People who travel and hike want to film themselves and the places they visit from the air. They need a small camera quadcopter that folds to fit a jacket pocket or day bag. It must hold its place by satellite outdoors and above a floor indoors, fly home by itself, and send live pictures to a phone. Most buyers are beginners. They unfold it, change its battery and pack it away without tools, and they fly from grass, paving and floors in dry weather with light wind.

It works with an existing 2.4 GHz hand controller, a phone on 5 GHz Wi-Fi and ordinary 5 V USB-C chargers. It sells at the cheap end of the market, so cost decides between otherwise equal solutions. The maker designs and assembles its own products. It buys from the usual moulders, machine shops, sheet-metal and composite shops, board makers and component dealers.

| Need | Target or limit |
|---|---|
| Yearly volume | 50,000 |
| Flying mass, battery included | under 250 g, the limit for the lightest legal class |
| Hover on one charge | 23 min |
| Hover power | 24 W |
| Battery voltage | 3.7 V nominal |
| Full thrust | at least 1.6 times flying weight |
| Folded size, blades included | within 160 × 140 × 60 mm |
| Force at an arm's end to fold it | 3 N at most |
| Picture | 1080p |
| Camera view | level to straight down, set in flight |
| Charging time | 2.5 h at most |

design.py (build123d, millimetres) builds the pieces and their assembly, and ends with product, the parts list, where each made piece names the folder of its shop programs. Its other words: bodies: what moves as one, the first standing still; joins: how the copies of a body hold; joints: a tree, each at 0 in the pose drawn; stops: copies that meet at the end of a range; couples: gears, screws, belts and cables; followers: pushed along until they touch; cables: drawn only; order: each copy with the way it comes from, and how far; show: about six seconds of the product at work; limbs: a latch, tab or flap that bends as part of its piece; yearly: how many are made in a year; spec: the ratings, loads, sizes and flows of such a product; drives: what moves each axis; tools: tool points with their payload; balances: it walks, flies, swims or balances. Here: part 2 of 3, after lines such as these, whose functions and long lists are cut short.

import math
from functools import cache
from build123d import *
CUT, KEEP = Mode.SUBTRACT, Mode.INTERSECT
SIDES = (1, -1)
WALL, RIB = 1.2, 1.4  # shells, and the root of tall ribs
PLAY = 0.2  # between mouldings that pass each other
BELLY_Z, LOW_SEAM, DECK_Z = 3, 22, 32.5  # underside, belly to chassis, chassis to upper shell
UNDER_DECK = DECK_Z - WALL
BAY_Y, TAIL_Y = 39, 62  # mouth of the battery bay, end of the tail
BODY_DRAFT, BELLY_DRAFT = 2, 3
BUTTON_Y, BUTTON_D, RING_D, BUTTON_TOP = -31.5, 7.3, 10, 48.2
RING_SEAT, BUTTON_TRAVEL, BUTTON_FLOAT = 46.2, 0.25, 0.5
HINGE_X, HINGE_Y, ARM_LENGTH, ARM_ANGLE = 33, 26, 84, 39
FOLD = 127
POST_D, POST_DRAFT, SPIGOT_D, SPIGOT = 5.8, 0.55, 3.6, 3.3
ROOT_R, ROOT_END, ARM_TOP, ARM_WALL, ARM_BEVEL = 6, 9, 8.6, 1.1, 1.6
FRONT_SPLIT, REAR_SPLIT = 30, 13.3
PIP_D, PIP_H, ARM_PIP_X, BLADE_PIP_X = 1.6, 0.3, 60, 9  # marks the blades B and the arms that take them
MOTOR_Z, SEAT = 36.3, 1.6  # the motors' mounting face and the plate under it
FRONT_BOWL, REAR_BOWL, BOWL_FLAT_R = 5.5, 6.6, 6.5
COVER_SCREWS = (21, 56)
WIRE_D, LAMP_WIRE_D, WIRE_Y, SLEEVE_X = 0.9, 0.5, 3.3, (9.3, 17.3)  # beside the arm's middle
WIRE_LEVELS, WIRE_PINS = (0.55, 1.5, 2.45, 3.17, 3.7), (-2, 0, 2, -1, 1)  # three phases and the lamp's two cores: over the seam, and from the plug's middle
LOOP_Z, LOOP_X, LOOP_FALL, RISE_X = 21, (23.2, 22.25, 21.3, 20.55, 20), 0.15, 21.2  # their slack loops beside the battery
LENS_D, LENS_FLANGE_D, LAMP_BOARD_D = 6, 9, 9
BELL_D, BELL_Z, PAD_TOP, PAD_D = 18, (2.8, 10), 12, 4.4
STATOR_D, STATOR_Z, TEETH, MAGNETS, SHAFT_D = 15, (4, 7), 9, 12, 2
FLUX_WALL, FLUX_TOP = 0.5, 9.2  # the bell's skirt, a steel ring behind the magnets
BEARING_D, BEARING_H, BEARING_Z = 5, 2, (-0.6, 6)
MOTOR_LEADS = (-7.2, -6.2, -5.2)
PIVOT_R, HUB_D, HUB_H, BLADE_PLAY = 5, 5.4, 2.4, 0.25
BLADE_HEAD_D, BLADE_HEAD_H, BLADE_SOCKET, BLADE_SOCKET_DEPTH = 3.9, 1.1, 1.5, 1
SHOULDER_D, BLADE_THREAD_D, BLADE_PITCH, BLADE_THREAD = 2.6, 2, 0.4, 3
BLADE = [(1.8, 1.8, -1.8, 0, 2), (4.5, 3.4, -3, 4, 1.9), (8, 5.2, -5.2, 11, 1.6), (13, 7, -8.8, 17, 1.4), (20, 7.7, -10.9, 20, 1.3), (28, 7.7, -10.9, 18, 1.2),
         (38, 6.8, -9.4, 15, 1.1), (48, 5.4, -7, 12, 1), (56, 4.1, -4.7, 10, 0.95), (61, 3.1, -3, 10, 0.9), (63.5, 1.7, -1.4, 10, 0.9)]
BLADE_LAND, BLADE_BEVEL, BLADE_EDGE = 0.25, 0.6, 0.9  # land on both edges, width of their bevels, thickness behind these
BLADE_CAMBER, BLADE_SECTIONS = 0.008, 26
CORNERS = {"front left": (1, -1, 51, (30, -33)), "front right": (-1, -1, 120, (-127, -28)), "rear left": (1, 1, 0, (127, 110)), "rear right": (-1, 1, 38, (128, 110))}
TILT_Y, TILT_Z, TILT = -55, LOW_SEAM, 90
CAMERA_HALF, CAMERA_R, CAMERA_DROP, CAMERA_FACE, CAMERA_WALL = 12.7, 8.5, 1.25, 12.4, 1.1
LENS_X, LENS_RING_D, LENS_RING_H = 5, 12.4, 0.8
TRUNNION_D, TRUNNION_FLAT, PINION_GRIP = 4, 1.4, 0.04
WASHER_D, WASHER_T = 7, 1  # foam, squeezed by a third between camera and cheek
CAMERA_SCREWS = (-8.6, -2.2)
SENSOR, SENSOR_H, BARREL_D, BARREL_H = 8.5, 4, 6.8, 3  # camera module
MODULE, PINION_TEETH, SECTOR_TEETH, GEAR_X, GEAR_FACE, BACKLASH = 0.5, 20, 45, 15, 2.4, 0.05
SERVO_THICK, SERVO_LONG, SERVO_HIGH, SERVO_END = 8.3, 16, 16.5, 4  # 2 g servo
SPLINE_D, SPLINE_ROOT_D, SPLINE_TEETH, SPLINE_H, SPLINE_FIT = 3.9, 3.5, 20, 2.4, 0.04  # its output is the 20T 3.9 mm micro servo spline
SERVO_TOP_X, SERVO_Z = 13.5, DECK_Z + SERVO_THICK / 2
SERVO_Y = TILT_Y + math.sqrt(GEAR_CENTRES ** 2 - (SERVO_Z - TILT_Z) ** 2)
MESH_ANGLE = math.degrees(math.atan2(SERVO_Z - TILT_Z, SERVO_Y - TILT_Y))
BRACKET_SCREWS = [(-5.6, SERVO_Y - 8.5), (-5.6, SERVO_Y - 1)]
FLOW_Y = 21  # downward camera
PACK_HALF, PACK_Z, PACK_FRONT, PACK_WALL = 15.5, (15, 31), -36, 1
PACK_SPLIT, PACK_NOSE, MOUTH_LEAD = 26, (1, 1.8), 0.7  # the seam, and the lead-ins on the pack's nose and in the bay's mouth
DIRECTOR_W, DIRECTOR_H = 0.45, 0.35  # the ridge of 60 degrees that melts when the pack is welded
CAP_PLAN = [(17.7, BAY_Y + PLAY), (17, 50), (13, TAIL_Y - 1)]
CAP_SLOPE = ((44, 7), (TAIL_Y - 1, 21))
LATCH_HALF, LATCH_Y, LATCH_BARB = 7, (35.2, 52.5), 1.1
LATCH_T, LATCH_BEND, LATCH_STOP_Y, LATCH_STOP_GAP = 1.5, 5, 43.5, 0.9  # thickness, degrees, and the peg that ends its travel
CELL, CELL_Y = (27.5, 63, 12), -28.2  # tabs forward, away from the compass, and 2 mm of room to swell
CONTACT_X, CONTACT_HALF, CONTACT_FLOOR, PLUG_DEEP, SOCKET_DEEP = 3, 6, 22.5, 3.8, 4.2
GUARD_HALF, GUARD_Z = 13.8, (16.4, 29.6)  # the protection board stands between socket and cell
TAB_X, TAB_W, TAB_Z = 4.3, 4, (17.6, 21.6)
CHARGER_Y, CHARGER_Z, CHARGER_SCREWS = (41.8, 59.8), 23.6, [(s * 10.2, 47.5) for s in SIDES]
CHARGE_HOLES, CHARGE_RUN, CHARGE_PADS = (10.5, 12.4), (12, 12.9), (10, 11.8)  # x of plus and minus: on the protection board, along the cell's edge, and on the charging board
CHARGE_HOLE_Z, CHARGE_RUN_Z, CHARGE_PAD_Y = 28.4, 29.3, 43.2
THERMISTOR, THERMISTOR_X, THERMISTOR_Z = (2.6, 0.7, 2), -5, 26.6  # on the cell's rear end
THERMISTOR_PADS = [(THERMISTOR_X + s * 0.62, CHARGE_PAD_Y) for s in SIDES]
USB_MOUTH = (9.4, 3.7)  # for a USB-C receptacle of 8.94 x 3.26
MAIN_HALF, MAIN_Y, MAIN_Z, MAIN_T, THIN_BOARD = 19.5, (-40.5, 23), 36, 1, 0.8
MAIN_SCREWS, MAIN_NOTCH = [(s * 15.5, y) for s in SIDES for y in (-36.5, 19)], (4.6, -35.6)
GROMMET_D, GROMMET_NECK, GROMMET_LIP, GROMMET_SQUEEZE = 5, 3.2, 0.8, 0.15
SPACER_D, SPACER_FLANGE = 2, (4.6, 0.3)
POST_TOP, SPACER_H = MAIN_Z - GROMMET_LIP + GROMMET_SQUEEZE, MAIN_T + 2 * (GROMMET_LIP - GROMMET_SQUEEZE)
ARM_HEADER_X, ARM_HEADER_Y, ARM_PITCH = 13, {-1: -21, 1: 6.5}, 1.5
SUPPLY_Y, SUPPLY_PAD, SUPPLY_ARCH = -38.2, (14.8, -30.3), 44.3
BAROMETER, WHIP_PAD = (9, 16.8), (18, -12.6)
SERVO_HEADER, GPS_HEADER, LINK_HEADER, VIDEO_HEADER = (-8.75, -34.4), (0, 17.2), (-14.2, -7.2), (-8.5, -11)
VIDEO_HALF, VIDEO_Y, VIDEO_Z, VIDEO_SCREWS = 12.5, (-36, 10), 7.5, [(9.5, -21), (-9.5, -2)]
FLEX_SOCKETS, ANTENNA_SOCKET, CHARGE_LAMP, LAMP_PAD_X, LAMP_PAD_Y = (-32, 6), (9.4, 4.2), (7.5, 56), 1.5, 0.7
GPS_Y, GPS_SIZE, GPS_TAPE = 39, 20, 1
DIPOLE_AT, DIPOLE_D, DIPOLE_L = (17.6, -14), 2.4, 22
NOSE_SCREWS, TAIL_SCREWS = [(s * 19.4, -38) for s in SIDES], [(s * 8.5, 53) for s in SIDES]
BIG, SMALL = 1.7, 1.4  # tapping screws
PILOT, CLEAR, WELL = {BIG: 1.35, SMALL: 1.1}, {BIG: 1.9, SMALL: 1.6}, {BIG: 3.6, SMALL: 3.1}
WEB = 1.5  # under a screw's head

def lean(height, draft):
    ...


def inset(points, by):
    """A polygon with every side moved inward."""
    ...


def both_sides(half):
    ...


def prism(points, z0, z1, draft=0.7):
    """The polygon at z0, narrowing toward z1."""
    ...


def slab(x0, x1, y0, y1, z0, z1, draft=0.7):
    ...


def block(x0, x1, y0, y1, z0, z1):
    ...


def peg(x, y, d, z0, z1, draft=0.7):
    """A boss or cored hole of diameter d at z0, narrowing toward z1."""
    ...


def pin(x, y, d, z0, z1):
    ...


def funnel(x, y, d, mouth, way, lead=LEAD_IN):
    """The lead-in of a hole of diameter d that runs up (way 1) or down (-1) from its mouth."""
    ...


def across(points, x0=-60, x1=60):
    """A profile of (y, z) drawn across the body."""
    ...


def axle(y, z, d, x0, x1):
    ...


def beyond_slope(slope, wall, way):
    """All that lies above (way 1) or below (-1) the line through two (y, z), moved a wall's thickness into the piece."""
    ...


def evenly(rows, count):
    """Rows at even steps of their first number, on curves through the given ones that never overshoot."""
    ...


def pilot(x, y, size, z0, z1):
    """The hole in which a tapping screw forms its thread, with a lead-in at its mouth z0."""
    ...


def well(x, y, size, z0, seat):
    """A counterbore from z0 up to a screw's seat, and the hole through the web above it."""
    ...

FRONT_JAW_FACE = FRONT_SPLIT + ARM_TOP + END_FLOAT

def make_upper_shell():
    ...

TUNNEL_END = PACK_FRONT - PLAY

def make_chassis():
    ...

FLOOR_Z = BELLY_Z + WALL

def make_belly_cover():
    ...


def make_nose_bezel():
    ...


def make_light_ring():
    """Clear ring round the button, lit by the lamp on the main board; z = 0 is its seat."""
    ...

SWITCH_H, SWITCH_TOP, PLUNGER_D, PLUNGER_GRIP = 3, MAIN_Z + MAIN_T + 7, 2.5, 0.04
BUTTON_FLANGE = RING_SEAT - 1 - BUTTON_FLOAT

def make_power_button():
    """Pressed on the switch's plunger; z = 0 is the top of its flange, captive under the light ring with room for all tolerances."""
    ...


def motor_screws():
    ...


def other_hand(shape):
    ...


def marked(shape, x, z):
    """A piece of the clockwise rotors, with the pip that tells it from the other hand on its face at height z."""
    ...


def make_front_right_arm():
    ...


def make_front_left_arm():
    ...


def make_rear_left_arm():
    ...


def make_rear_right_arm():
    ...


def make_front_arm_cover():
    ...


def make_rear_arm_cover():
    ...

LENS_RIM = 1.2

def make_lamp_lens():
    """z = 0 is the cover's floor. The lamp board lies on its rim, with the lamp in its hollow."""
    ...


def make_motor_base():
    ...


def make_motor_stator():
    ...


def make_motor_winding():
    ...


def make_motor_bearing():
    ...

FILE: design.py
def make_motor_bell():
    """The spoked top of the rotor, with a spigot that enters the flux ring down to the magnets."""
    top, r, bore, low = BELL_Z[1], BELL_D / 2, BELL_D / 2 - FLUX_WALL, STATOR_Z[1] + 0.5
    with BuildPart() as bell:
        with BuildSketch(Plane.XZ):
            Polygon((SHAFT_D / 2, 8.1), (1.4, 8.1), (2, 8.8), (bore - 0.6, 8.8), (bore - 0.6, low), (bore, low), (bore, FLUX_TOP), (r, FLUX_TOP), (r, top - 0.5), (r - 0.5, top), (SHAFT_D / 2, top), align=None)
        revolve(axis=Axis.Z)
        with BuildSketch(Plane.XY.offset(8.5)) as windows:
            Circle(r - 1.4)
            Circle(2.6, mode=CUT)
            Rectangle(BELL_D, PAD_D, mode=CUT)
            for angle in (68, 112):
                Rectangle(BELL_D, 1.1, rotation=angle, mode=CUT)
            fillet(windows.vertices(), 0.4)
        extrude(amount=2, mode=CUT)
        with Locations((0, 0, top)), PolarLocations(PIVOT_R, 2):
            Cylinder(PAD_D / 2, PAD_TOP - top, align=(Align.CENTER, Align.CENTER, Align.MIN))
        with Locations((0, 0, PAD_TOP)), PolarLocations(PIVOT_R, 2):
            CounterBoreHole(1, 1.05, 0.5, 3.5)
    return bell.part


def make_motor_flux_ring():
    with BuildPart() as ring:
        with BuildSketch(Plane.XY.offset(BELL_Z[0])):
            Circle(BELL_D / 2)
            Circle(BELL_D / 2 - FLUX_WALL, mode=CUT)
        extrude(amount=FLUX_TOP - BELL_Z[0])
    return ring.part


def make_motor_magnets():
    with BuildPart() as magnets:
        with BuildSketch(Plane.XY.offset(STATOR_Z[0] - 0.5)):
            Circle(BELL_D / 2 - FLUX_WALL)
            Circle(STATOR_D / 2 + 0.15, mode=CUT)
            with PolarLocations(STATOR_D / 2, MAGNETS):
                Rectangle(1.6, 0.9, mode=CUT)
        extrude(amount=STATOR_Z[1] - STATOR_Z[0] + 1)
    return magnets.part


CLIP_Z = BEARING_Z[0] - 0.45


def make_motor_shaft():
    r = SHAFT_D / 2 - 0.005
    with BuildPart() as shaft:
        with BuildSketch(Plane.XZ):
            Polygon((0, CLIP_Z - 0.5), (r, CLIP_Z - 0.5), (r, CLIP_Z), (0.75, CLIP_Z), (0.75, CLIP_Z + 0.45), (r, CLIP_Z + 0.45), (r, BELL_Z[1]), (0, BELL_Z[1]), align=None)
        revolve(axis=Axis.Z)
    return shaft.part


def make_motor_clip():
    with BuildPart() as clip:
        with BuildSketch():
            Circle(1.8)
            Circle(0.75, mode=CUT)
            Rectangle(2, 1.2, align=(Align.MIN, Align.CENTER), mode=CUT)
        extrude(amount=0.4)
    return clip.part


# ================================================================ blades
def camber(pitch, t):
    """Height of the blade's middle surface over its hub's middle, t toward the leading edge."""
    return math.tan(math.radians(pitch)) * t - BLADE_CAMBER * pitch / 20 * t * t


@cache
def make_blade_a():
    """Turns anticlockwise. It lies along x from its hinge, with its leading edge toward +y."""
    rings = []
    for s, lead, trail, pitch, thick in evenly(BLADE, BLADE_SECTIONS):
        steps, fullness = [0, 0.15, 0.4, 0.65, 0.87, 1], [0, 0.4, 0.88, 1, 0.7, 0]
        spots = [(trail + BLADE_BEVEL + (lead - trail - 2 * BLADE_BEVEL) * f, BLADE_EDGE + (thick - BLADE_EDGE) * full) for f, full in zip(steps, fullness)]
        upper, lower = ([Vector(s, t, camber(pitch, t) + way * high / 2) for t, high in spots] for way in SIDES)
        edges = [[upper[k], *(Vector(s, t, camber(pitch, t) + way * BLADE_LAND / 2) for way in SIDES), lower[k]] for k, t in ((0, trail), (-1, lead))]
        rings.append(Wire([Edge.make_spline(face, parameters=steps) for face in (upper, lower)] + [Edge.make_line(a, b) for edge in edges for a, b in zip(edge, edge[1:])]))
    with BuildPart() as blade:
        add(Solid.make_loft(rings))
        Cylinder(HUB_D / 2, HUB_H)
        Hole((SHOULDER_D + PLAY) / 2)
    return blade.part


def make_blade_b():
    return marked(other_hand(make_blade_a()), BLADE_PIP_X, BLADE[2][4] / 2)


SHOULDER_H = HUB_H + BLADE_PLAY


def make_blade_screw():
    """M2 shoulder screw with a 1.5 hexagon socket; z = 0 is the shoulder's foot."""
    r, head, top = SHOULDER_D / 2, BLADE_HEAD_D / 2, SHOULDER_H + BLADE_HEAD_H
    thread, blank = BLADE_THREAD_D / 2, (BLADE_THREAD_D - 0.65 * BLADE_PITCH) / 2
    with BuildPart() as screw:
        with BuildSketch(Plane.XZ):
            Polygon((0, -BLADE_THREAD), (thread - 0.2, -BLADE_THREAD), (thread, -BLADE_THREAD + 0.2), (thread, -BLADE_PITCH), (blank, -BLADE_PITCH), (blank, 0),
                    (r, 0), (r, SHOULDER_H), (head, SHOULDER_H), (head, top - 0.3), (head - 0.3, top), (0, top), align=None)
        revolve(axis=Axis.Z)
        with BuildSketch(Plane.XY.offset(top)):
            RegularPolygon(BLADE_SOCKET / 2, 6, major_radius=False)
        extrude(amount=-BLADE_SOCKET_DEPTH, mode=CUT)
    return screw.part


# ================================================================ camera; its housing is drawn with the lens toward +z, and turned into place
def camera_box(wall, z0, z1):
    with BuildPart() as box:
        with BuildSketch(Plane.XY.offset(z0)), Locations((0, -CAMERA_DROP)):
            RectangleRounded(2 * (CAMERA_HALF - wall), 2 * (CAMERA_R + CAMERA_DROP - wall), 2.4 - wall)
        extrude(amount=z1 - z0, taper=1.5)
    return box.part


SENSOR_SEAT = CAMERA_FACE - BARREL_H


def make_camera_front():
    floor = CAMERA_FACE - CAMERA_WALL
    with BuildPart() as front:
        add(camera_box(0, 0, CAMERA_FACE))
        chamfer(front.edges().group_by(Axis.Z)[-1], 0.7)
        add(camera_box(CAMERA_WALL, 0, floor), mode=CUT)
        # A dished ring round the lens, which stands off centre
        with Locations((LENS_X, 0, CAMERA_FACE + LENS_RING_H / 2)):
            Cone(LENS_RING_D / 2, LENS_RING_D / 2 - 0.2, LENS_RING_H)
            Cone(BARREL_D / 2 + 0.5, LENS_RING_D / 2 - 1.1, LENS_RING_H, mode=CUT)
        # Pocket for the module, screw bosses and trunnions
        half = SENSOR / 2 + 0.1
        add([slab(LENS_X - half - 1.2, CAMERA_HALF - 0.9, -half - 1.2, half + 1.2, floor + 0.1, SENSOR_SEAT - 2)] + [peg(x, 0, 3.6, floor + 0.1, 0) for x in CAMERA_SCREWS])
        add([slab(LENS_X - half, LENS_X + half, -half, half, SENSOR_SEAT, 0, -0.7), pin(LENS_X, 0, BARREL_D + PLAY, 0, CAMERA_FACE + 1)] + [pilot(x, 0, SMALL, 0, 5) for x in CAMERA_SCREWS], mode=CUT)
        add([axle(0, 0, TRUNNION_D, s * (CAMERA_HALF - CAMERA_WALL), s * x) for s, x in ((1, GEAR_X + GEAR_FACE), (-1, GEAR_X))])
        add(block(GEAR_X, GEAR_X + 3, -3, 3, TRUNNION_FLAT, 3), mode=CUT)
    return front.part


def camera_barrel(wall):
    """The back of the camera, rounded to clear the deck as it tilts."""
    with BuildPart() as barrel:
        add(camera_box(wall, 0, -CAMERA_R - 1))
        with BuildSketch(Plane.YZ), Locations((-CAMERA_DROP, 0)):
            Ellipse(CAMERA_R + CAMERA_DROP - wall - 0.05, CAMERA_R - wall - 0.1)
        extrude(amount=15, both=True, mode=KEEP)
    return barrel.part


def camera_wells():
    return [well(x, 0, SMALL, -CAMERA_R, -WEB) for x in CAMERA_SCREWS]


def make_camera_back():
    with BuildPart() as back:
        add(camera_barrel(0))
        add(camera_barrel(CAMERA_WALL), mode=CUT)
        add([part for x in CAMERA_SCREWS for part in peg(x, 0, 5.3, -CAMERA_R, 0).intersect(camera_barrel(CAMERA_WALL / 2))])
        add(slab(0.6 - CAMERA_HALF, CAMERA_SCREWS[1], -1.6, 1.6, -CAMERA_R + 1.1, -2.5))
        add(camera_wells() + [axle(0, 0, TRUNNION_D + 0.1, s * (CAMERA_HALF - CAMERA_WALL - 0.1), s * 14) for s in SIDES], mode=CUT)
        add(block(-4.5, 4.5, -6, -3.6, -CAMERA_R, -2), mode=CUT)
    return back.part


def make_tilt_washer():
    with BuildPart() as washer:
        Cylinder(WASHER_D / 2, WASHER_T, align=(Align.CENTER, Align.CENTER, Align.MIN))
        Hole(TRUNNION_D / 2)
    return washer.part


def make_camera_module():
    """Sensor, lens holder and lens; z = 0 is the holder's shoulder."""
    with BuildPart() as module:
        Box(SENSOR, SENSOR, SENSOR_H, align=(Align.CENTER, Align.CENTER, Align.MAX))
        with BuildSketch(Plane.XZ):
            with BuildLine():
                rim = Polyline((0, BARREL_H - 0.3), (0, 0), (BARREL_D / 2, 0), (BARREL_D / 2, BARREL_H), (2.6, BARREL_H), (1.8, BARREL_H - 0.7))
                TangentArc(rim @ 0, rim @ 1, tangent=(1, 0))
            make_face()
        revolve(axis=Axis.Z)
    return module.part


def teeth_outline(teeth, numbers):
    """Points along involute teeth of 20 degrees, thinned by the backlash; tooth 0 points along +x."""
    pitch = MODULE * teeth / 2
    base, root, tip = pitch * math.cos(math.radians(20)), pitch - 1.25 * MODULE, pitch + MODULE
    involute = lambda r: math.tan(a := math.acos(min(1, base / r))) - a
    half = lambda r: (math.pi * MODULE / 2 - BACKLASH) / (2 * pitch) + involute(pitch) - involute(r)
    radii = [root + (tip - root) * k / 4 for k in range(5)]
    return [[[(r * math.cos(a := 2 * math.pi * n / teeth + way * half(r)), r * math.sin(a)) for r in radii[::-way]] for way in (-1, 1)] for n in numbers]


def toothed_face(teeth, numbers, closing=()):
    flanks = [flank_points for tooth in teeth_outline(teeth, numbers) for flank_points in tooth]
    edges = [Edge.make_spline([Vector(*p) for p in points]) for points in flanks]
    edges += [Edge.make_line(a[-1], b[0]) for a, b in zip(flanks, flanks[1:])]
    rest = [flanks[-1][-1], *closing, flanks[0][0]]
    return Face(Wire(edges + [Edge.make_line(a, b) for a, b in zip(rest, rest[1:])]))


def make_tilt_pinion():
    """Pressed on the trunnion, whose flat faces -x and carries the torque."""
    with BuildPart() as pinion:
        with BuildSketch():
            add(toothed_face(PINION_TEETH, range(PINION_TEETH)).rotate(Axis.Z, MESH_ANGLE + 180 / PINION_TEETH))
            with BuildSketch(mode=CUT):
                Circle(TRUNNION_D / 2 - PINION_GRIP)
                with Locations((PINION_GRIP - TRUNNION_FLAT, 0)):
                    Rectangle(2, 6, align=(Align.MAX, Align.CENTER), mode=CUT)
        extrude(amount=GEAR_FACE)
    return pinion.part


def spline(play, z0, z1):
    """The servo's serrated output, or with play the socket for it."""
    tooth = [(SPLINE_ROOT_D, -0.42), (SPLINE_D, -0.08), (SPLINE_D, 0.08), (SPLINE_ROOT_D, 0.42)]
    corners = [Vector((d + play) / 2, 0, z0).rotate(Axis.Z, 360 * (k + part) / SPLINE_TEETH) for k in range(SPLINE_TEETH) for d, part in tooth]
    return Solid.extrude(Face(Wire.make_polygon(corners)), (0, 0, z1 - z0))


def make_tilt_sector():
    """Nine teeth of a wheel of 45; tooth 0 is in mesh with the camera level."""
    with BuildPart() as sector:
        with BuildSketch():
            add(toothed_face(SECTOR_TEETH, range(-1, 8), [(-0.5, 2.4), (0.5, -2.4)]))
            Circle(3.3)
        extrude(amount=GEAR_FACE)
        with BuildSketch(Plane.XY.offset(GEAR_FACE)):
            Circle(3.3)
        extrude(amount=1)
        add(spline(SPLINE_FIT, 0, SPLINE_H), mode=CUT)
        add(funnel(0, 0, SPLINE_ROOT_D, 0, 1, 0.4), mode=CUT)
        Hole(CLEAR[SMALL] / 2)
    return sector.part


def make_servo_case():
    """Its output points along +z from the top of the case at z = 0."""
    with BuildPart() as case:
        add(block(SERVO_END - SERVO_LONG, SERVO_END, -SERVO_THICK / 2, SERVO_THICK / 2, -SERVO_HIGH, 0))
        add(block(SERVO_END - SERVO_LONG - 2.8, SERVO_END + 2.8, -SERVO_THICK / 2, SERVO_THICK / 2, -5.3, -4.3))
        add(pin(0, 0, 7, 0, 1.2))
        add([pin(0, 0, SPLINE_D + 0.1, -3, 1.2)] + [pin(x, 0, 1.4, -6, -4) for x in (SERVO_END + 1.5, SERVO_END - SERVO_LONG - 1.5)], mode=CUT)
    return case.part


def make_servo_output():
    shoulder = GEAR_X - SERVO_TOP_X
    with BuildPart() as output:
        add([pin(0, 0, SPLINE_D, -3, shoulder - 0.2), spline(0, shoulder - 0.2, shoulder + SPLINE_H)])
        add(pin(0, 0, PILOT[SMALL], 0, 6), mode=CUT)
    return output.part


def make_servo_bracket():
    """Lies on the servo and its two bosses, with a lip down each end of the servo and a leg that keeps the battery plug in its pocket."""
    front, rear, foot = SERVO_END - SERVO_LONG, SERVO_END, SERVO_TOP_X - SERVO_HIGH
    reach = SUPPLY_Y - SERVO_Y
    with BuildPart() as bracket:
        with BuildSketch() as plate:
            Polygon((-8, front + 1), (foot + 3, front - 1.1), (7, front - 1.1), (7, rear + 1.1), (3, rear + 1.1), (1.4, reach), (-1.4, reach), (-3.5, rear), (-8, rear - 2), align=None)
            fillet(plate.vertices(), 0.5)
            with Locations([(x, y - SERVO_Y) for x, y in BRACKET_SCREWS]):
                Circle(CLEAR[SMALL] / 2, mode=CUT)
        extrude(amount=WALL)
        add([block(foot + 4, 6, y, y + way, -2, 0) for y, way in ((front - 0.05, -1.05), (rear + 0.05, 1.05))])
        add(slab(-1.2, 1.2, reach - 0.3 - RIB, reach - 0.3, 0, UNDER_DECK - DECK_Z - SERVO_THICK))
    return bracket.part


# ================================================================ battery
NOSE_PLAN = [(PACK_HALF - PACK_NOSE[0], PACK_FRONT), (PACK_HALF, PACK_FRONT + PACK_NOSE[1])]


def pack(wall, z0, z1):
    """One half of the pack from its seam at z0: the flat body with its bevelled nose, and the wider cap that closes the tail."""
    way = math.copysign(1, z1 - PACK_SPLIT)
    body = prism(inset(both_sides(NOSE_PLAN + [(PACK_HALF, BAY_Y + 4)]), wall), z0, z1 - way * wall, 1)
    if way < 0:
        body = body.cut(beyond_slope(((PACK_FRONT, z1 + PACK_NOSE[0]), (PACK_FRONT + PACK_NOSE[1], z1)), wall, -1))
    elif not wall:
        body = body.cut(beyond_slope(((PACK_FRONT, z1 - 0.5), (PACK_FRONT + 0.9, z1)), 0, 1))
    with BuildPart() as half:
        add(prism(inset(both_sides(CAP_PLAN), wall), z0, (z1 if way > 0 else CAP_SLOPE[0][1]) - way * wall, 1))
        add(beyond_slope(CAP_SLOPE, wall, -1), mode=CUT)
        gap = LATCH_HALF + 1.3 + wall
        add(slab(-gap, gap, BAY_Y - 2, TAIL_Y, PACK_Z[0] + wall, 0, -1), mode=CUT)
        add(body)
    return half.part


def usb_mouth():
    with BuildPart() as mouth:
        with BuildSketch(Plane((0, TAIL_Y, PACK_SPLIT), x_dir=(1, 0, 0), z_dir=(0, -1, 0))):
            RectangleRounded(*USB_MOUTH, 0.4)
        extrude(amount=3.5)
    return mouth.part


def contact_window():
    return block(-CONTACT_X - 1.5, CONTACT_X + 1.5, PACK_FRONT - 1, PACK_FRONT + 1.5, PACK_SPLIT - 2.5, PACK_SPLIT + 2.5)


SOCKET_Y = (PACK_FRONT + PACK_WALL + 0.1, PACK_FRONT + PACK_WALL + 0.1 + SOCKET_DEEP)
GUARD_Y = SOCKET_Y[1] + THIN_BOARD  # the protection board's back, on which the tabs lie


def make_battery_top():
    under, rim = PACK_Z[1] - PACK_WALL, both_sides(NOSE_PLAN + [(PACK_HALF, CAP_PLAN[0][1])] + CAP_PLAN)
    with BuildPart() as top:
        add(pack(0, PACK_SPLIT, PACK_Z[1]))
        add(pack(PACK_WALL, PACK_SPLIT, PACK_Z[1]), mode=CUT)
        # An energy director along the middle of its rim, which the weld melts into the tray's
        with BuildPart():
            add(prism(inset(rim, (PACK_WALL - DIRECTOR_W) / 2), PACK_SPLIT, PACK_SPLIT - DIRECTOR_H, 30))
            add(prism(inset(rim, (PACK_WALL + DIRECTOR_W) / 2), PACK_SPLIT, PACK_SPLIT - DIRECTOR_H, -30), mode=CUT)
        # Tabs at its sides and ends that locate it in the tray for welding, a rib behind the protection board, and a hole over the charge lamp
        inner = PACK_HALF - PACK_WALL
        add([slab(s * (inner - 1), s * (inner - 0.12), y, y + 3, under + 0.1, PACK_SPLIT - 1.2, 0.5) for s in SIDES for y in (PACK_FRONT + 2, BAY_Y - 4)])
        add([block(s * (inner - 0.5), s * (inner + 0.3), y + 0.1, y + 2.9, PACK_SPLIT, under + 0.1) for s in SIDES for y in (PACK_FRONT + 2, BAY_Y - 4)])
        for y, way in ((PACK_FRONT + PACK_WALL, 1), (CAP_PLAN[-1][1] - PACK_WALL, -1)):
            add([slab(s * 8.5, s * 11, y + 0.12 * way, y + 1.2 * way, under + 0.1, PACK_SPLIT - 1.2, 0.5) for s in SIDES])
            add([block(s * 8.6, s * 10.9, y - 0.3 * way, y + 0.5 * way, PACK_SPLIT, under + 0.1) for s in SIDES])
        add(slab(-CONTACT_HALF, CONTACT_HALF, GUARD_Y + 0.05, GUARD_Y + 1.15, under + 0.1, under - 1.7, 2))
        add([usb_mouth(), contact_window(), pin(*CHARGE_LAMP, 1.4, under, PACK_Z[1])], mode=CUT)
    return top.part


def latch_slit():
    y0, y1 = LATCH_Y
    return block(-LATCH_HALF - 1, LATCH_HALF + 1, y0 - 1, y1, PACK_Z[0] - 0.1, PACK_Z[0] + PACK_WALL).cut(block(-LATCH_HALF, LATCH_HALF, y0, y1, 0, 30))


def make_battery_tray():
    low, floor = PACK_Z[0], PACK_Z[0] + PACK_WALL
    catch = BAY_Y - WALL - lean(LOW_SEAM - low, BELLY_DRAFT) - 0.15
    with BuildPart() as tray:
        add(pack(0, PACK_SPLIT, low))
        add(pack(PACK_WALL, PACK_SPLIT, low), mode=CUT)
        add([usb_mouth(), contact_window(), latch_slit()], mode=CUT)
        # The latch: a tongue in the floor, a square barb that drops behind the belly's sill, a thumb pad, and a peg that meets the charging board before the tongue is overbent
        add(block(-LATCH_HALF, LATCH_HALF, LATCH_Y[0], LATCH_Y[1] + 1.5, floor - 0.1, low + LATCH_T))
        add(across([(LATCH_Y[0], low), (catch - 0.3, low - LATCH_BARB), (catch, low - LATCH_BARB), (catch, low)], -LATCH_HALF, LATCH_HALF))
        add([slab(-LATCH_HALF + 0.5, LATCH_HALF - 0.5, y, y + 1.2, low, low - high, 2) for y, high in ((BAY_Y + 1, 4), (BAY_Y + 3.6, 3))])
        add(peg(0, LATCH_STOP_Y, 2.2, floor - 0.1, CHARGER_Z - LATCH_STOP_GAP))
        # A nest for the socket, ribs between the protection board and the cell, a stop for the cell, and bosses for the charging board
        nest = (PACK_FRONT + 0.7, SOCKET_Y[1] - 1.7)
        add([slab(s * (CONTACT_HALF + 0.05), s * (CONTACT_HALF + 1.15), *nest, floor - 0.1, PACK_SPLIT) for s in SIDES] + [slab(-0.6, 0.6, *nest, floor - 0.1, CONTACT_FLOOR)])
        add([slab(x0, x1, GUARD_Y + 0.05, CELL_Y - 0.15, floor - 0.1, PACK_SPLIT - 2) for x0, x1 in ((-14.8, 0.6 - GUARD_HALF), (-1.8, 1.8), (8, 14.8))])
        add([slab(s * 8.5, s * 14.8, CELL_Y + CELL[1] + 0.2, CELL_Y + CELL[1] + 1.3, floor - 0.1, floor + 5) for s in SIDES])
        room = pack(PACK_WALL / 2, PACK_SPLIT, low)
        add([part for x, y in CHARGER_SCREWS for part in slab(math.copysign(LATCH_HALF + 1.5, x), x + math.copysign(1.8, x), y - 1.8, y + 1.8, 7, CHARGER_Z).intersect(room)])
        add([pilot(x, y, SMALL, CHARGER_Z, CHARGER_Z - 5) for x, y in CHARGER_SCREWS], mode=CUT)
    return tray.part


def make_cell():
    """Pouch cell with its two tabs, which are folded down on the protection board, and polyimide tape over that end."""
    low, high = (z - PACK_Z[0] - PACK_WALL for z in TAB_Z)
    back = GUARD_Y - CELL_Y
    with BuildPart() as cell:
        Box(*CELL, align=(Align.CENTER, Align.MIN, Align.MIN))
        fillet(cell.edges().filter_by(Axis.Y), 2)
        add([across([(0, high), (back, high), (back, low), (back + 0.2, low), (back + 0.2, high - 0.2), (0, high - 0.2)], s * TAB_X - TAB_W / 2, s * TAB_X + TAB_W / 2) for s in SIDES])
    return cell.part


def make_thermistor():
    with BuildPart() as bead:
        Box(*THERMISTOR, align=(Align.CENTER, Align.MIN, Align.CENTER))
    return bead.part


def make_battery_socket():
    """Two sprung sockets in a nylon block, soldered to the protection board."""
    deep, high, middle = SOCKET_DEEP, PACK_Z[1] - PACK_WALL - CONTACT_FLOOR, PACK_SPLIT - CONTACT_FLOOR
    with BuildPart() as socket:
        Box(2 * CONTACT_HALF, deep, high, align=(Align.CENTER, Align.MIN, Align.MIN))
        add([block(s * CONTACT_X - 0.4, s * CONTACT_X + 0.4, 0, deep - 0.6, middle - 2.1, middle + 2.1) for s in SIDES], mode=CUT)
    return socket.part


def make_battery_plug():
    """Two blades in a stepped nylon block that drops between the tunnel's end wall and two ribs."""
    middle = PACK_SPLIT - CONTACT_FLOOR
    with BuildPart() as plug:
        add(block(-CONTACT_HALF, CONTACT_HALF, -PLUG_DEEP, -RIB, 0, UNDER_DECK - CONTACT_FLOOR))
        add(block(-CONTACT_HALF + 1, CONTACT_HALF - 1, -RIB, 0, 0, UNDER_DECK - CONTACT_FLOOR))
        add([block(s * CONTACT_X - 0.4, s * CONTACT_X + 0.4, 0, 4.8, middle - 2, middle + 2) for s in SIDES])
    return plug.part


def foam(wide, long, thick, window=0):
    with BuildPart() as pad:
        with BuildSketch():
            RectangleRounded(wide, long, 1)
            if window:
                Circle(window / 2, mode=CUT)
        extrude(amount=thick)
    return pad.part


CELL_PAD, GPS_PAD = (6, 50, 3), (16, 16, GPS_TAPE)  # the lid squeezes the cell's pads by a third
BAROMETER_COLLAR, BAROMETER_PAD = (7, 7, 1.5, 4), (7, 7, 2)


def make_cell_pad():
    return foam(*CELL_PAD)


def make_gps_tape():
    return foam(*GPS_PAD)


def make_barometer_collar():
    """Double-sided foam tape round the sensor; its window leaves 0.5 of air over the port."""
    return foam(*BAROMETER_COLLAR)


def make_barometer_foam():
    """Open-cell foam without adhesive, which lets the pressure through and keeps draught and light out."""
    return foam(*BAROMETER_PAD)


MAIN_OUTLINE = both_sides([(MAIN_NOTCH[0] - 1, MAIN_NOTCH[1]), (MAIN_NOTCH[0], MAIN_NOTCH[1] - 1), (MAIN_NOTCH[0], MAIN_Y[0]), (MAIN_HALF, MAIN_Y[0]), (MAIN_HALF, MAIN_Y[1])])
VIDEO_OUTLINE = [(-VIDEO_HALF, VIDEO_Y[0]), (VIDEO_HALF, VIDEO_Y[0]), (VIDEO_HALF, VIDEO_Y[1]), (-VIDEO_HALF, VIDEO_Y[1])]
CHARGER_OUTLINE = [(-13, CHARGER_Y[0]), (13, CHARGER_Y[0]), (13, 53), (10.6, CHARGER_Y[1]), (-10.6, CHARGER_Y[1]), (-13, 53)]
GUARD_OUTLINE = both_sides([(GUARD_HALF, z - PACK_SPLIT) for z in GUARD_Z])
BOARD_HOLE = 1.7


def board(outline, thickness, holes, d):
    with BuildPart() as bare:
        with BuildSketch():
            Polygon(*outline, align=None)
            with Locations(holes):
                Circle(d / 2, mode=CUT)
        extrude(amount=thickness)
    return bare.part


def make_main_board():
    return board(MAIN_OUTLINE, MAIN_T, MAIN_SCREWS, GROMMET_NECK)


def make_video_board():
    return board(VIDEO_OUTLINE, THIN_BOARD, VIDEO_SCREWS, BOARD_HOLE)


def make_charging_board():
    return board(CHARGER_OUTLINE, THIN_BOARD, CHARGER_SCREWS, BOARD_HOLE)


def make_protection_board():
    """Its origin lies between the socket's contacts."""
    with BuildPart() as bare:
        with BuildSketch():
            Polygon(*GUARD_OUTLINE, align=None)
        extrude(amount=THIN_BOARD)
    return bare.part


def make_lamp_board():
    with BuildPart() as bare:
        Cylinder(LAMP_BOARD_D / 2, THIN_BOARD, align=(Align.CENTER, Align.CENTER, Align.MIN))
    return bare.part


def make_grommet():
    r, neck, bore = GROMMET_D / 2, GROMMET_NECK / 2, SPACER_D / 2
    with BuildPart() as grommet:
        with BuildSketch(Plane.XZ):
            Polygon((bore, -GROMMET_LIP), (r, -GROMMET_LIP), (r, 0), (neck, 0), (neck, MAIN_T), (r, MAIN_T), (r, MAIN_T + GROMMET_LIP), (bore, MAIN_T + GROMMET_LIP), align=None)
        revolve(axis=Axis.Z)
    return grommet.part

def make_spacer():
    """The board's screw clamps it to the post, and its flange squeezes the grommet by a set amount."""
    with BuildPart() as spacer:
        add([pin(0, 0, SPACER_D, 0, SPACER_H), pin(0, 0, SPACER_FLANGE[0], SPACER_H, SPACER_H + SPACER_FLANGE[1])])
        Hole(SMALL / 2 + 0.05)
    return spacer.part


def make_switch_body():
    with BuildPart() as body:
        Box(4.5, 4.5, SWITCH_H, align=(Align.CENTER, Align.CENTER, Align.MIN))
        add(pin(0, 0, 2.6, SWITCH_H - 1 - BUTTON_TRAVEL, SWITCH_H), mode=CUT)
    return body.part


def make_switch_plunger():
    with BuildPart() as plunger:
        add(pin(0, 0, PLUNGER_D, SWITCH_H - 1, SWITCH_TOP - MAIN_Z - MAIN_T))
    return plunger.part


HEADER_H, HEADER_DEEP, PLUG_OUT, PLUG_GRIP = 2.9, 4.25, 2, 0.02


def header(pins):
    """JST SH side-entry header, with its mouth toward -y and a key in its roof."""
    with BuildPart() as part:
        Box(pins + 2, HEADER_DEEP, HEADER_H, align=(Align.CENTER, Align.CENTER, Align.MIN))
        add(block(-pins / 2 - 0.5, pins / 2 + 0.5, -3, 1, 0.5, 2.3), mode=CUT)
        add(block(-pins / 2, -pins / 2 + 0.5, -3, 1, 2.3, 2.6), mode=CUT)
    return part.part


def plug(pins):
    mouth = -HEADER_DEEP / 2
    with BuildPart() as part:
        add([block(-pins / 2 - 0.5 - PLUG_GRIP, pins / 2 + 0.5 + PLUG_GRIP, mouth, 1, 0.5, 2.3), block(-pins / 2, -pins / 2 + 0.5, mouth, 1, 2.3, 2.6), block(-pins / 2 - 1, pins / 2 + 1, mouth - PLUG_OUT, mouth, 0.2, 2.7)])
    return part.part


ARM_MOUTH, ARM_SEAT, ARM_PLUG_HALF, ARM_PLUG_Z = -3.3, 1.3, 4.6, (0.3, 1.7)


def make_arm_header():
    """Molex Pico-Lock 1.5 side-entry header of five pins, with its mouth toward -y and a key in its floor."""
    with BuildPart() as part:
        add(block(-5.6, 5.6, ARM_MOUTH, 2.3, 0, 2))
        add(block(-ARM_PLUG_HALF, ARM_PLUG_HALF, ARM_MOUTH, ARM_SEAT, *ARM_PLUG_Z), mode=CUT)
        add(block(-4, -3.5, ARM_MOUTH, ARM_SEAT, 0.1, ARM_PLUG_Z[0]), mode=CUT)
    return part.part


def make_arm_plug():
    with BuildPart() as part:
        add([block(-ARM_PLUG_HALF - PLUG_GRIP, ARM_PLUG_HALF + PLUG_GRIP, ARM_MOUTH, ARM_SEAT, *ARM_PLUG_Z), block(-4, -3.5, ARM_MOUTH, ARM_SEAT, 0.1, ARM_PLUG_Z[0]), block(-5, 5, ARM_MOUTH - PLUG_OUT, ARM_MOUTH, 0.1, 2)])
    return part.part


def make_gps_module():
    """Shielded receiver and compass under a ceramic patch."""
    with BuildPart() as gps:
        add([block(-8.5, 8.5, -8.5, 8.5, 0, 2), block(-GPS_SIZE / 2, GPS_SIZE / 2, -GPS_SIZE / 2, GPS_SIZE / 2, 2, 2.8)])
        with BuildSketch(Plane.XY.offset(2.8)):
            RectangleRounded(18, 18, 1.5)
        extrude(amount=4)
        add([block(-6.5, 6.5, -6.5, 6.5, 6.8, 6.9), pin(1, 1, 2, 6.9, 7.4)])
    return gps.part


def make_dipole():
    """Brass sleeve and its whip, along y."""
    with BuildPart() as dipole:
        with BuildSketch():
            Polygon((0, -DIPOLE_L / 2), (0.5, -DIPOLE_L / 2), (0.5, -1), (DIPOLE_D / 2, -1), (DIPOLE_D / 2, DIPOLE_L / 2), (0, DIPOLE_L / 2), align=None)
        revolve(axis=Axis.Y)
    return dipole.part


def make_wire_sleeve():
    """Shrunk over an arm's five wires; it stops against the bulkhead, and so keeps their pull off the motor."""
    high = max(WIRE_LEVELS) - min(WIRE_LEVELS) + WIRE_D
    with BuildPart() as sleeve:
        with BuildSketch(Plane.YZ.offset(SLEEVE_X[0])), Locations((0, min(WIRE_LEVELS) + (high - WIRE_D) / 2)):
            SlotOverall(high + 0.6, WIRE_D + 0.6, rotation=90)
            SlotOverall(high, WIRE_D, rotation=90, mode=CUT)
        extrude(amount=SLEEVE_X[1] - SLEEVE_X[0])
    return sleeve.part


def pan_screw(d, length, head_d, head_h, point):
    """Cross-recessed pan head; the origin is under the head and the shank points to -z."""
    with BuildPart() as screw:
        with BuildSketch(Plane.XZ):
            Polygon((0, -length), (0.15 if point > 0.5 else d / 2 - point, -length), (d / 2, point - length), (d / 2, 0), (head_d / 2, 0), (head_d / 2, 0.55 * head_h), (0.35 * head_d, head_h), (0, head_h), align=None)
        revolve(axis=Axis.Z)
        with BuildSketch(Plane.XY.offset(head_h)):
            Rectangle(0.55 * head_d, 0.35)
            Rectangle(0.35, 0.55 * head_d)
        extrude(amount=-0.5 * head_h, mode=CUT)
    return screw.part


def tapping(d, length):
    return pan_screw(d, length, round(1.9 * d, 1), 0.83 * d, 0.8 * d)


# ================================================================ places
def spot(x, y, z, turn=0):
    return Location((x, y, z), (0, 0, turn))


def upward(x, y, z):
    """A screw that is driven from below."""
    return Location((x, y, z), (180, 0, 0))


def heading(side, end):
    return math.degrees(math.atan2(end * math.sin(math.radians(ARM_ANGLE)), side * math.cos(math.radians(ARM_ANGLE))))


def split_of(end):
    return REAR_SPLIT if end > 0 else FRONT_SPLIT


def point(place, x=0, y=0, z=0):
    return [round(v, 3) for v in (place * Location((x, y, z))).position]


NAMES = list(CORNERS)
ARM_AT = [spot(s * HINGE_X, e * HINGE_Y, split_of(e), heading(s, e)) for s, e, _, _ in CORNERS.values()]
MOTOR_AT = [at * spot(ARM_LENGTH, 0, MOTOR_Z - split_of(e)) for at, (_, e, _, _) in zip(ARM_AT, CORNERS.values())]
ROTOR_AT = [spot(*point(at), turn) for at, (_, _, turn, _) in zip(MOTOR_AT, CORNERS.values())]
PIVOT_AT = [[at * spot(0, 0, PAD_TOP, 180 * k) * spot(PIVOT_R, 0, 0) for k in (0, 1)] for at in ROTOR_AT]
BLADE_AT = [[at * spot(0, 0, HUB_H / 2, swung) for at, swung in zip(pair, corner[3])] for pair, corner in zip(PIVOT_AT, CORNERS.values())]
SPIN = [s * e for s, e, _, _ in CORNERS.values()]  # 1 is anticlockwise from above, with blades A
LENS_AT = [at * spot(ARM_LENGTH, 0, ARM_WALL - (REAR_BOWL if e > 0 else FRONT_BOWL)) for at, (_, e, _, _) in zip(ARM_AT, CORNERS.values())]
CAMERA_AT = Location(Plane((0, TILT_Y, TILT_Z), x_dir=(1, 0, 0), z_dir=(0, -1, 0)))
PINION_AT = Location(Plane((GEAR_X, TILT_Y, TILT_Z), x_dir=(0, 1, 0), z_dir=(1, 0, 0)))
SERVO_AT = Location(Plane((SERVO_TOP_X, SERVO_Y, SERVO_Z), x_dir=(0, 1, 0), z_dir=(1, 0, 0)))
OUTPUT_AT = SERVO_AT * spot(0, 0, 0, MESH_ANGLE + 180)
SECTOR_AT = OUTPUT_AT * spot(0, 0, GEAR_X - SERVO_TOP_X)
MAIN_TOP, VIDEO_TOP, CHARGER_TOP, CELL_Z = MAIN_Z + MAIN_T, VIDEO_Z + THIN_BOARD, CHARGER_Z + THIN_BOARD, PACK_Z[0] + PACK_WALL
SERVO_PLUG_AT, GPS_PLUG_AT = spot(*SERVO_HEADER, MAIN_TOP), spot(*GPS_HEADER, MAIN_TOP, 180)
VIDEO_PLUG_AT = [spot(*VIDEO_HEADER, VIDEO_TOP, -90), spot(*LINK_HEADER, MAIN_TOP, -90)]
ARM_PLUG_AT = [spot(s * ARM_HEADER_X, ARM_HEADER_Y[e], MAIN_TOP, 90 * s) for s, e, _, _ in CORNERS.values()]
WASHER_AT = [Location(Plane((s * CAMERA_HALF, TILT_Y, TILT_Z), x_dir=(0, 1, 0), z_dir=(s, 0, 0))) for s in SIDES]
GUARD_AT = Location(Plane((0, GUARD_Y, PACK_SPLIT), x_dir=(1, 0, 0), z_dir=(0, -1, 0)))
HINGE_SCREW_Z = {-1: FRONT_JAW_FACE - SPIGOT - WEB, 1: LOW_SEAM - SPIGOT - WEB}

if __name__ == "__main__":
    blade_a, blade_b, blade_screw = make_blade_a(), make_blade_b(), make_blade_screw()
    front_cover, rear_cover, lens, lamp_board = make_front_arm_cover(), make_rear_arm_cover(), make_lamp_lens(), make_lamp_board()
    base, stator, winding, bearing = make_motor_base(), make_motor_stator(), make_motor_winding(), make_motor_bearing()
    bell, flux_ring, magnets, shaft, clip = make_motor_bell(), make_motor_flux_ring(), make_motor_magnets(), make_motor_shaft(), make_motor_clip()
    module, grommet, spacer, cell_pad, sleeve = make_camera_module(), make_grommet(), make_spacer(), make_cell_pad(), make_wire_sleeve()
    washer, video_header, video_plug, arm_header, arm_plug = make_tilt_washer(), header(4), plug(4), make_arm_header(), make_arm_plug()
    shell_screw, long_screw, short_screw, motor_screw = tapping(BIG, 6), tapping(SMALL, 6), tapping(SMALL, 4), pan_screw(1.6, 4, 3.2, 1.3, 0.2)
    assembly = Compound(children=[
        Location() * make_belly_cover(),  # Belly cover-1
        Location() * make_chassis(),  # Chassis-1
        Location() * make_upper_shell(),  # Upper shell-1
        Location() * make_nose_bezel(),  # Nose bezel-1
        spot(0, BUTTON_Y, RING_SEAT) * make_light_ring(),  # Light ring-1
        spot(0, BUTTON_Y, BUTTON_FLANGE) * make_power_button(),  # Power button-1
        *[upward(s * HINGE_X, e * HINGE_Y, HINGE_SCREW_Z[e]) * shell_screw for s, e, _, _ in CORNERS.values()],  # Shell screw
        *[upward(x, y, LOW_SEAM - WEB) * shell_screw for x, y in NOSE_SCREWS],  # Shell screw
        *[upward(x, y, DECK_Z + 3.2 - WEB) * shell_screw for x, y in TAIL_SCREWS],  # Shell screw
        ARM_AT[0] * make_front_left_arm(),  # Front left arm-1
        ARM_AT[1] * make_front_right_arm(),  # Front right arm-1
        ARM_AT[2] * make_rear_left_arm(),  # Rear left arm-1
        ARM_AT[3] * make_rear_right_arm(),  # Rear right arm-1
        *[at * front_cover for at in ARM_AT[:2]],  # Front arm cover
        *[at * rear_cover for at in ARM_AT[2:]],  # Rear arm cover
        *[at * upward(x, 0, -WEB) * long_screw for at in ARM_AT for x in COVER_SCREWS],  # Long screw
        *[at * spot(0, -spin * WIRE_Y, 0) * sleeve for at, spin in zip(ARM_AT, SPIN)],  # Wire sleeve
        *[at * lens for at in LENS_AT],  # Lamp lens
        *[at * upward(0, 0, LENS_RIM + THIN_BOARD) * lamp_board for at in LENS_AT],  # Lamp board
        *[at * base for at in MOTOR_AT],  # Motor base
        *[at * stator for at in MOTOR_AT],  # Motor stator
        *[at * winding for at in MOTOR_AT],  # Motor winding
        *[at * spot(0, 0, z) * bearing for at in MOTOR_AT for z in BEARING_Z],  # Motor bearing
        *[at * bell for at in ROTOR_AT],  # Motor bell
        *[at * flux_ring for at in ROTOR_AT],  # Motor flux ring
        *[at * magnets for at in ROTOR_AT],  # Motor magnets
        *[at * shaft for at in ROTOR_AT],  # Motor shaft
        *[at * spot(0, 0, CLIP_Z) * clip for at in ROTOR_AT],  # Motor clip
        *[at * upward(x - ARM_LENGTH, y, -SEAT) * motor_screw for at in MOTOR_AT for x, y in motor_screws()],  # Motor screw
        *[at * blade_a for pair, spin in zip(BLADE_AT, SPIN) for at in pair if spin > 0],  # Blade A
        *[at * blade_b for pair, spin in zip(BLADE_AT, SPIN) for at in pair if spin < 0],  # Blade B
        *[at * blade_screw for pair in PIVOT_AT for at in pair],  # Blade screw
        CAMERA_AT * make_camera_front(),  # Camera front-1
        CAMERA_AT * make_camera_back(),  # Camera back-1
        CAMERA_AT * spot(LENS_X, 0, SENSOR_SEAT) * module,  # Front camera module-1
        *[CAMERA_AT * upward(x, 0, -WEB) * long_screw for x in CAMERA_SCREWS],  # Long screw
        *[at * washer for at in WASHER_AT],  # Tilt washer
        PINION_AT * make_tilt_pinion(),  # Tilt pinion-1
        SECTOR_AT * make_tilt_sector(),  # Tilt sector-1
        SERVO_AT * make_servo_case(),  # Servo case-1
        OUTPUT_AT * make_servo_output(),  # Servo output-1
        SECTOR_AT * spot(0, 0, GEAR_FACE + 1) * short_screw,  # Short screw-1
        spot(0, SERVO_Y, DECK_Z + SERVO_THICK) * make_servo_bracket(),  # Servo bracket-1
        *[spot(x, y, DECK_Z + SERVO_THICK + WALL) * long_screw for x, y in BRACKET_SCREWS],  # Long screw
        upward(0, FLOW_Y, BELLY_Z + BARREL_H) * module,  # Downward camera module-1
        spot(0, 0, VIDEO_Z) * make_video_board(),  # Video board-1
        *[spot(x, y, VIDEO_TOP) * short_screw for x, y in VIDEO_SCREWS],  # Short screw
        *[at * video_header for at in VIDEO_PLUG_AT],  # Video header
        *[at * video_plug for at in VIDEO_PLUG_AT],  # Video plug
        spot(*DIPOLE_AT, FLOOR_Z + DIPOLE_D / 2) * make_dipole(),  # Video antenna-1
        spot(0, 0, MAIN_Z) * make_main_board(),  # Main board-1
        *[spot(x, y, MAIN_Z) * grommet for x, y in MAIN_SCREWS],  # Grommet
        *[spot(x, y, POST_TOP) * spacer for x, y in MAIN_SCREWS],  # Spacer
        *[spot(x, y, POST_TOP + SPACER_H + SPACER_FLANGE[1]) * long_screw for x, y in MAIN_SCREWS],  # Long screw
        spot(0, BUTTON_Y, MAIN_TOP) * make_switch_body(),  # Switch body-1
        spot(0, BUTTON_Y, MAIN_TOP) * make_switch_plunger(),  # Switch plunger-1
        SERVO_PLUG_AT * header(3),  # Servo header-1
        SERVO_PLUG_AT * plug(3),  # Servo plug-1
        GPS_PLUG_AT * header(6),  # GPS header-1
        GPS_PLUG_AT * plug(6),  # GPS plug-1
        *[at * arm_header for at in ARM_PLUG_AT],  # Arm header
        *[at * arm_plug for at in ARM_PLUG_AT],  # Arm plug
        spot(*BAROMETER, MAIN_TOP) * make_barometer_collar(),  # Barometer collar-1
        spot(*BAROMETER, MAIN_TOP + BAROMETER_COLLAR[2]) * make_barometer_foam(),  # Barometer foam-1
        spot(0, GPS_Y, DECK_Z) * make_gps_tape(),  # GPS tape-1
        spot(0, GPS_Y, DECK_Z + GPS_TAPE) * make_gps_module(),  # GPS module-1
        spot(0, TUNNEL_END, CONTACT_FLOOR) * make_battery_plug(),  # Battery plug-1
        Location() * make_battery_tray(),  # Battery tray-1
        Location() * make_battery_top(),  # Battery top-1
        spot(0, CELL_Y, CELL_Z) * make_cell(),  # Cell-1
        *[spot(s * 8, CELL_Y + CELL[1] / 2, CELL_Z + CELL[2]) * cell_pad for s in SIDES],  # Cell pad
        spot(THERMISTOR_X, CELL_Y + CELL[1], THERMISTOR_Z) * make_thermistor(),  # Thermistor-1
        spot(0, SOCKET_Y[0], CONTACT_FLOOR) * make_battery_socket(),  # Battery socket-1
        GUARD_AT * make_protection_board(),  # Protection board-1
        spot(0, 0, CHARGER_Z) * make_charging_board(),  # Charging board-1
        *[spot(x, y, CHARGER_TOP) * short_screw for x, y in CHARGER_SCREWS],  # Short screw
    ])


# ================================================================ wiring
def wire(d, finish, *corners):
    """A cable through corners (body, point), each rounded to a little over three diameters."""
    radius, spots = 3.15 * d, [Vector(*p) for _, p in corners]
    ways = [(b - a).normalized() for a, b in zip(spots, spots[1:])]
    through = [(corners[0][0], spots[0], ways[0])]
    for (body, _), at, before, after in zip(corners[1:], spots[1:], ways, ways[1:]):
        back = radius * math.tan(math.radians(before.get_angle(after)) / 2)
        through += [(body, at - before * back, before), (body, at + after * back, after)] if back > 0.05 else [(body, at, after)]
    through.append((corners[-1][0], spots[-1], ways[-1]))
    through = [b for a, b in zip([None] + through, through) if a is None or (a[1] - b[1]).length > 0.25]
    return {"d": d, "finish": finish, "through": [[body, [round(v, 3) for v in at], [round(v, 4) for v in way]] for body, at, way in through]}


def arm_wire(k, level, d, finish):
    """Levels 0 to 2 are a motor's phases, 3 and 4 the lamp's cores: along the arm, round the post, out of the heel, through a slack loop and up to the plug.
    Folding feeds 9 mm into that loop, which is 40 mm long or more and has the free channel beside the battery to sag into."""
    side, end, _, _ = CORNERS[NAMES[k]]
    body, z, hand = NAMES[k] + " arm", WIRE_LEVELS[level], -SPIN[k]
    on_arm = lambda x, y, high=z: (body, point(ARM_AT[k], x, hand * y, high))
    on_frame = lambda x, y, high=split_of(end) + z: ("frame", (side * x, end * y, high))
    if level < 3:
        x = ARM_LENGTH + MOTOR_LEADS[2 - level]
        start = [on_arm(x, 0, MOTOR_Z - split_of(end) + STATOR_Z[0] - 0.9), on_arm(x, 0, z)]
    else:
        lamp, hole = point(LENS_AT[k], z=LENS_RIM + THIN_BOARD)[2] - split_of(end), LAMP_PAD_Y * (2 * level - 7)
        start = [on_arm(ARM_LENGTH - LAMP_PAD_X, hole, lamp + 0.3), on_arm(ARM_LENGTH - 7, 2 + hole / 2, lamp + 0.9), on_arm(ARM_LENGTH - 11, 2.4 + hole / 2, z)]
    along = [on_arm(69, 0 if level < 3 else 2.6), on_arm(63, WIRE_Y), on_arm(8, WIRE_Y), on_arm(0.5, 3.9)]
    round_post = [on_frame(32.9, 21.9), on_frame(29.2, 23.4), on_frame(28.9, 30.3)]
    y, pin_z = end * ARM_HEADER_Y[end] + ARM_PITCH * WIRE_PINS[level], MAIN_TOP + sum(ARM_PLUG_Z) / 2
    if end < 0:
        x = LOOP_X[level]
        loop = [on_frame(x, 30.3), on_frame(x, 30.3, LOOP_Z), on_frame(x, y, LOOP_Z)]
    else:
        x = RISE_X - 2 + 0.8 * (level > 2)
        loop = [on_frame(x, 30.3), on_frame(x, 24), on_frame(x, y, REAR_SPLIT + z - LOOP_FALL * (24 - y))]
    return wire(d, finish, *start, *along, *round_post, *loop, on_frame(RISE_X, y, pin_z), on_frame(ARM_HEADER_X - ARM_MOUTH + PLUG_OUT, y, pin_z))


def fixed(*points, body="frame"):
    return [(body, p) for p in points]


CABLES = [arm_wire(k, level, WIRE_D, colour) for k in range(4) for level, colour in enumerate(("red rubber", "black rubber", "white rubber"))]
CABLES += [arm_wire(k, level, LAMP_WIRE_D, colour) for k in range(4) for level, colour in ((3, "blue rubber"), (4, "yellow rubber"))]
# The plug's silicone leads are soldered into the main board on the bench. They rise through its notch in a free arch, and so leave it floating on its grommets
for s, colour in ((1, "red rubber"), (-1, "black rubber")):
    start, pad = (s * CONTACT_X, SUPPLY_Y), (s * SUPPLY_PAD[0], SUPPLY_PAD[1])
    CABLES.append(wire(1.8, colour, *fixed((*start, UNDER_DECK), (*start, SUPPLY_ARCH), (*pad, SUPPLY_ARCH), (*pad, MAIN_TOP))))
# Only the charger's thin leads run back through the pack, in the corner beside the cell's rounded edge
for hole, x, pad, colour in zip(CHARGE_HOLES, CHARGE_RUN, CHARGE_PADS, ("red rubber", "black rubber")):
    run = [(hole, GUARD_Y, CHARGE_HOLE_Z), (hole, CELL_Y - 0.5, CHARGE_HOLE_Z), (x, CELL_Y + 4, CHARGE_RUN_Z), (x, CELL_Y + CELL[1], CHARGE_RUN_Z), (pad, CHARGE_PAD_Y, CHARGE_RUN_Z), (pad, CHARGE_PAD_Y, CHARGER_TOP)]
    CABLES.append(wire(0.8, colour, *fixed(*run, body="battery")))
for x, y in THERMISTOR_PADS:
    CABLES.append(wire(0.4, "black rubber", *fixed((x, CELL_Y + CELL[1] + THERMISTOR[1], THERMISTOR_Z), (x, y, THERMISTOR_Z), (x, y, CHARGER_TOP), body="battery")))
PLUG_END, PLUG_MIDDLE = -HEADER_DEEP / 2 - PLUG_OUT, 1.4
PLUG_Z, FLEX_Z = MAIN_TOP + PLUG_MIDDLE, VIDEO_TOP + 1
CORE_COLOURS = ("red rubber", "black rubber", "yellow rubber", "white rubber", "green rubber", "blue rubber")
for k, colour in enumerate(("black rubber", "red rubber", "yellow rubber")):
    x, y = SERVO_HEADER[0] + k - 1, SERVO_Y + SERVO_END - 2.4 + 0.8 * k
    CABLES.append(wire(0.7, colour, *fixed((SERVO_TOP_X - SERVO_HIGH, y, PLUG_Z), (x, y, PLUG_Z), point(SERVO_PLUG_AT, k - 1, PLUG_END, PLUG_MIDDLE))))
for k, colour in enumerate(CORE_COLOURS):
    x = 2.5 - k
    CABLES.append(wire(0.6, colour, *fixed((x, GPS_Y - GPS_SIZE / 2, 35.9), (x, GPS_Y - GPS_SIZE / 2 - 1.5, 35.9), (x, MAIN_Y[1], PLUG_Z), point(GPS_PLUG_AT, -x, PLUG_END, PLUG_MIDDLE))))
for k, colour in enumerate(CORE_COLOURS[:4]):
    low, high = (point(at, k - 1.5, PLUG_END, PLUG_MIDDLE) for at in VIDEO_PLUG_AT)
    CABLES.append(wire(0.8, colour, *fixed(low, (1.5 - RISE_X, *low[1:]), (-RISE_X, *high[1:]), high)))
# Each camera's flat flex is drawn by its two edges
for x in (-2.75, 2.75):
    CABLES.append(wire(0.3, "#c8862a plastic", *fixed(point(CAMERA_AT, LENS_X + x, -4, SENSOR_SEAT - SENSOR_H), point(CAMERA_AT, x, -4.7, -2), point(CAMERA_AT, x, -4.8, -9), body="camera"),
                       *fixed((x, -43.4, 27), (x, -41, 27), (x, -41, FLEX_Z), (x, FLEX_SOCKETS[0], FLEX_Z))))
    CABLES.append(wire(0.3, "#c8862a plastic", *fixed((x, FLOW_Y - 2, BELLY_Z + BARREL_H + SENSOR_H + 0.1), (x, 14.5, 10.2), (x, 11.5, FLEX_Z), (x, FLEX_SOCKETS[1], FLEX_Z))))
# The video antenna's coax, and the receiver's quarter-wave whip, whose end is free
CABLES += [
    wire(0.8, "grey rubber", *fixed((DIPOLE_AT[0], DIPOLE_AT[1] + DIPOLE_L / 2, FLOOR_Z + DIPOLE_D / 2), (DIPOLE_AT[0], -1, FLOOR_Z + DIPOLE_D / 2), (DIPOLE_AT[0], ANTENNA_SOCKET[1], VIDEO_TOP + 1.6), (*ANTENNA_SOCKET, VIDEO_TOP + 1.6))),
    wire(0.7, "white rubber", *fixed((*WHIP_PAD, MAIN_TOP), (*WHIP_PAD, 42.2), (19.5, -39, 42.2))),
]


# ================================================================ product
def moulded(folder, material="ABS", finish="#1d1d1b plastic"):
    return {"folder": folder, "material": material, "finish": finish}


def bought(name, material, finish, grams, **more):
    return {"bought": name, "material": material, "finish": finish, "grams": grams, **more}


def copies(name, *numbers):
    return [f"{name}-{n}" for n in numbers]


def put(names, way=(0, 0, 1), travel=60):
    return {"put": [names] if isinstance(names, str) else names, "from": list(way), "travel": travel}


def tapped(d, pitch, x, y, z0, z1, male=False):
    return {"male": male, "d": d, "pitch": pitch, "from": [x, y, z0], "to": [x, y, z1]}


MOTOR = "brushless outrunner motor 1503, 3400 rpm/V, 3.7 V 15 W"
SERVO, SWITCH = "micro servo 2 g, 3.7 V, 0.02 N m", "tactile switch 4.5 x 4.5 x 7, 12 V 50 mA"
ARMS = [name.capitalize() + " arm-1" for name in NAMES]
COVERS = copies("Front arm cover", 1, 2) + copies("Rear arm cover", 1, 2)
BLADES = [copies("Blade " + hand, n, n + 1) for hand, n in (("B", 1), ("A", 1), ("A", 3), ("B", 3))]
FORK_OF = ["Chassis-1", "Chassis-1", "Belly cover-1", "Belly cover-1"]
STATORS = [[f"Motor {part}-{k + 1}" for part in ("base", "stator", "winding")] + copies("Motor bearing", 2 * k + 1, 2 * k + 2) for k in range(4)]
ROTORS = [[f"Motor {part}-{k + 1}" for part in ("bell", "flux ring", "magnets", "shaft", "clip")] for k in range(4)]
MOTOR_SCREWS = [copies("Motor screw", 3 * k + 1, 3 * k + 2, 3 * k + 3) for k in range(4)]
ARM_SCREWS, BLADE_SCREWS = ([copies(name, 2 * k + 1, 2 * k + 2) for k in range(4)] for name in ("Long screw", "Blade screw"))
ARM_HEADERS = copies("Arm header", 1, 2, 3, 4)
FOLD_TO = [-spin * FOLD for spin in SPIN]
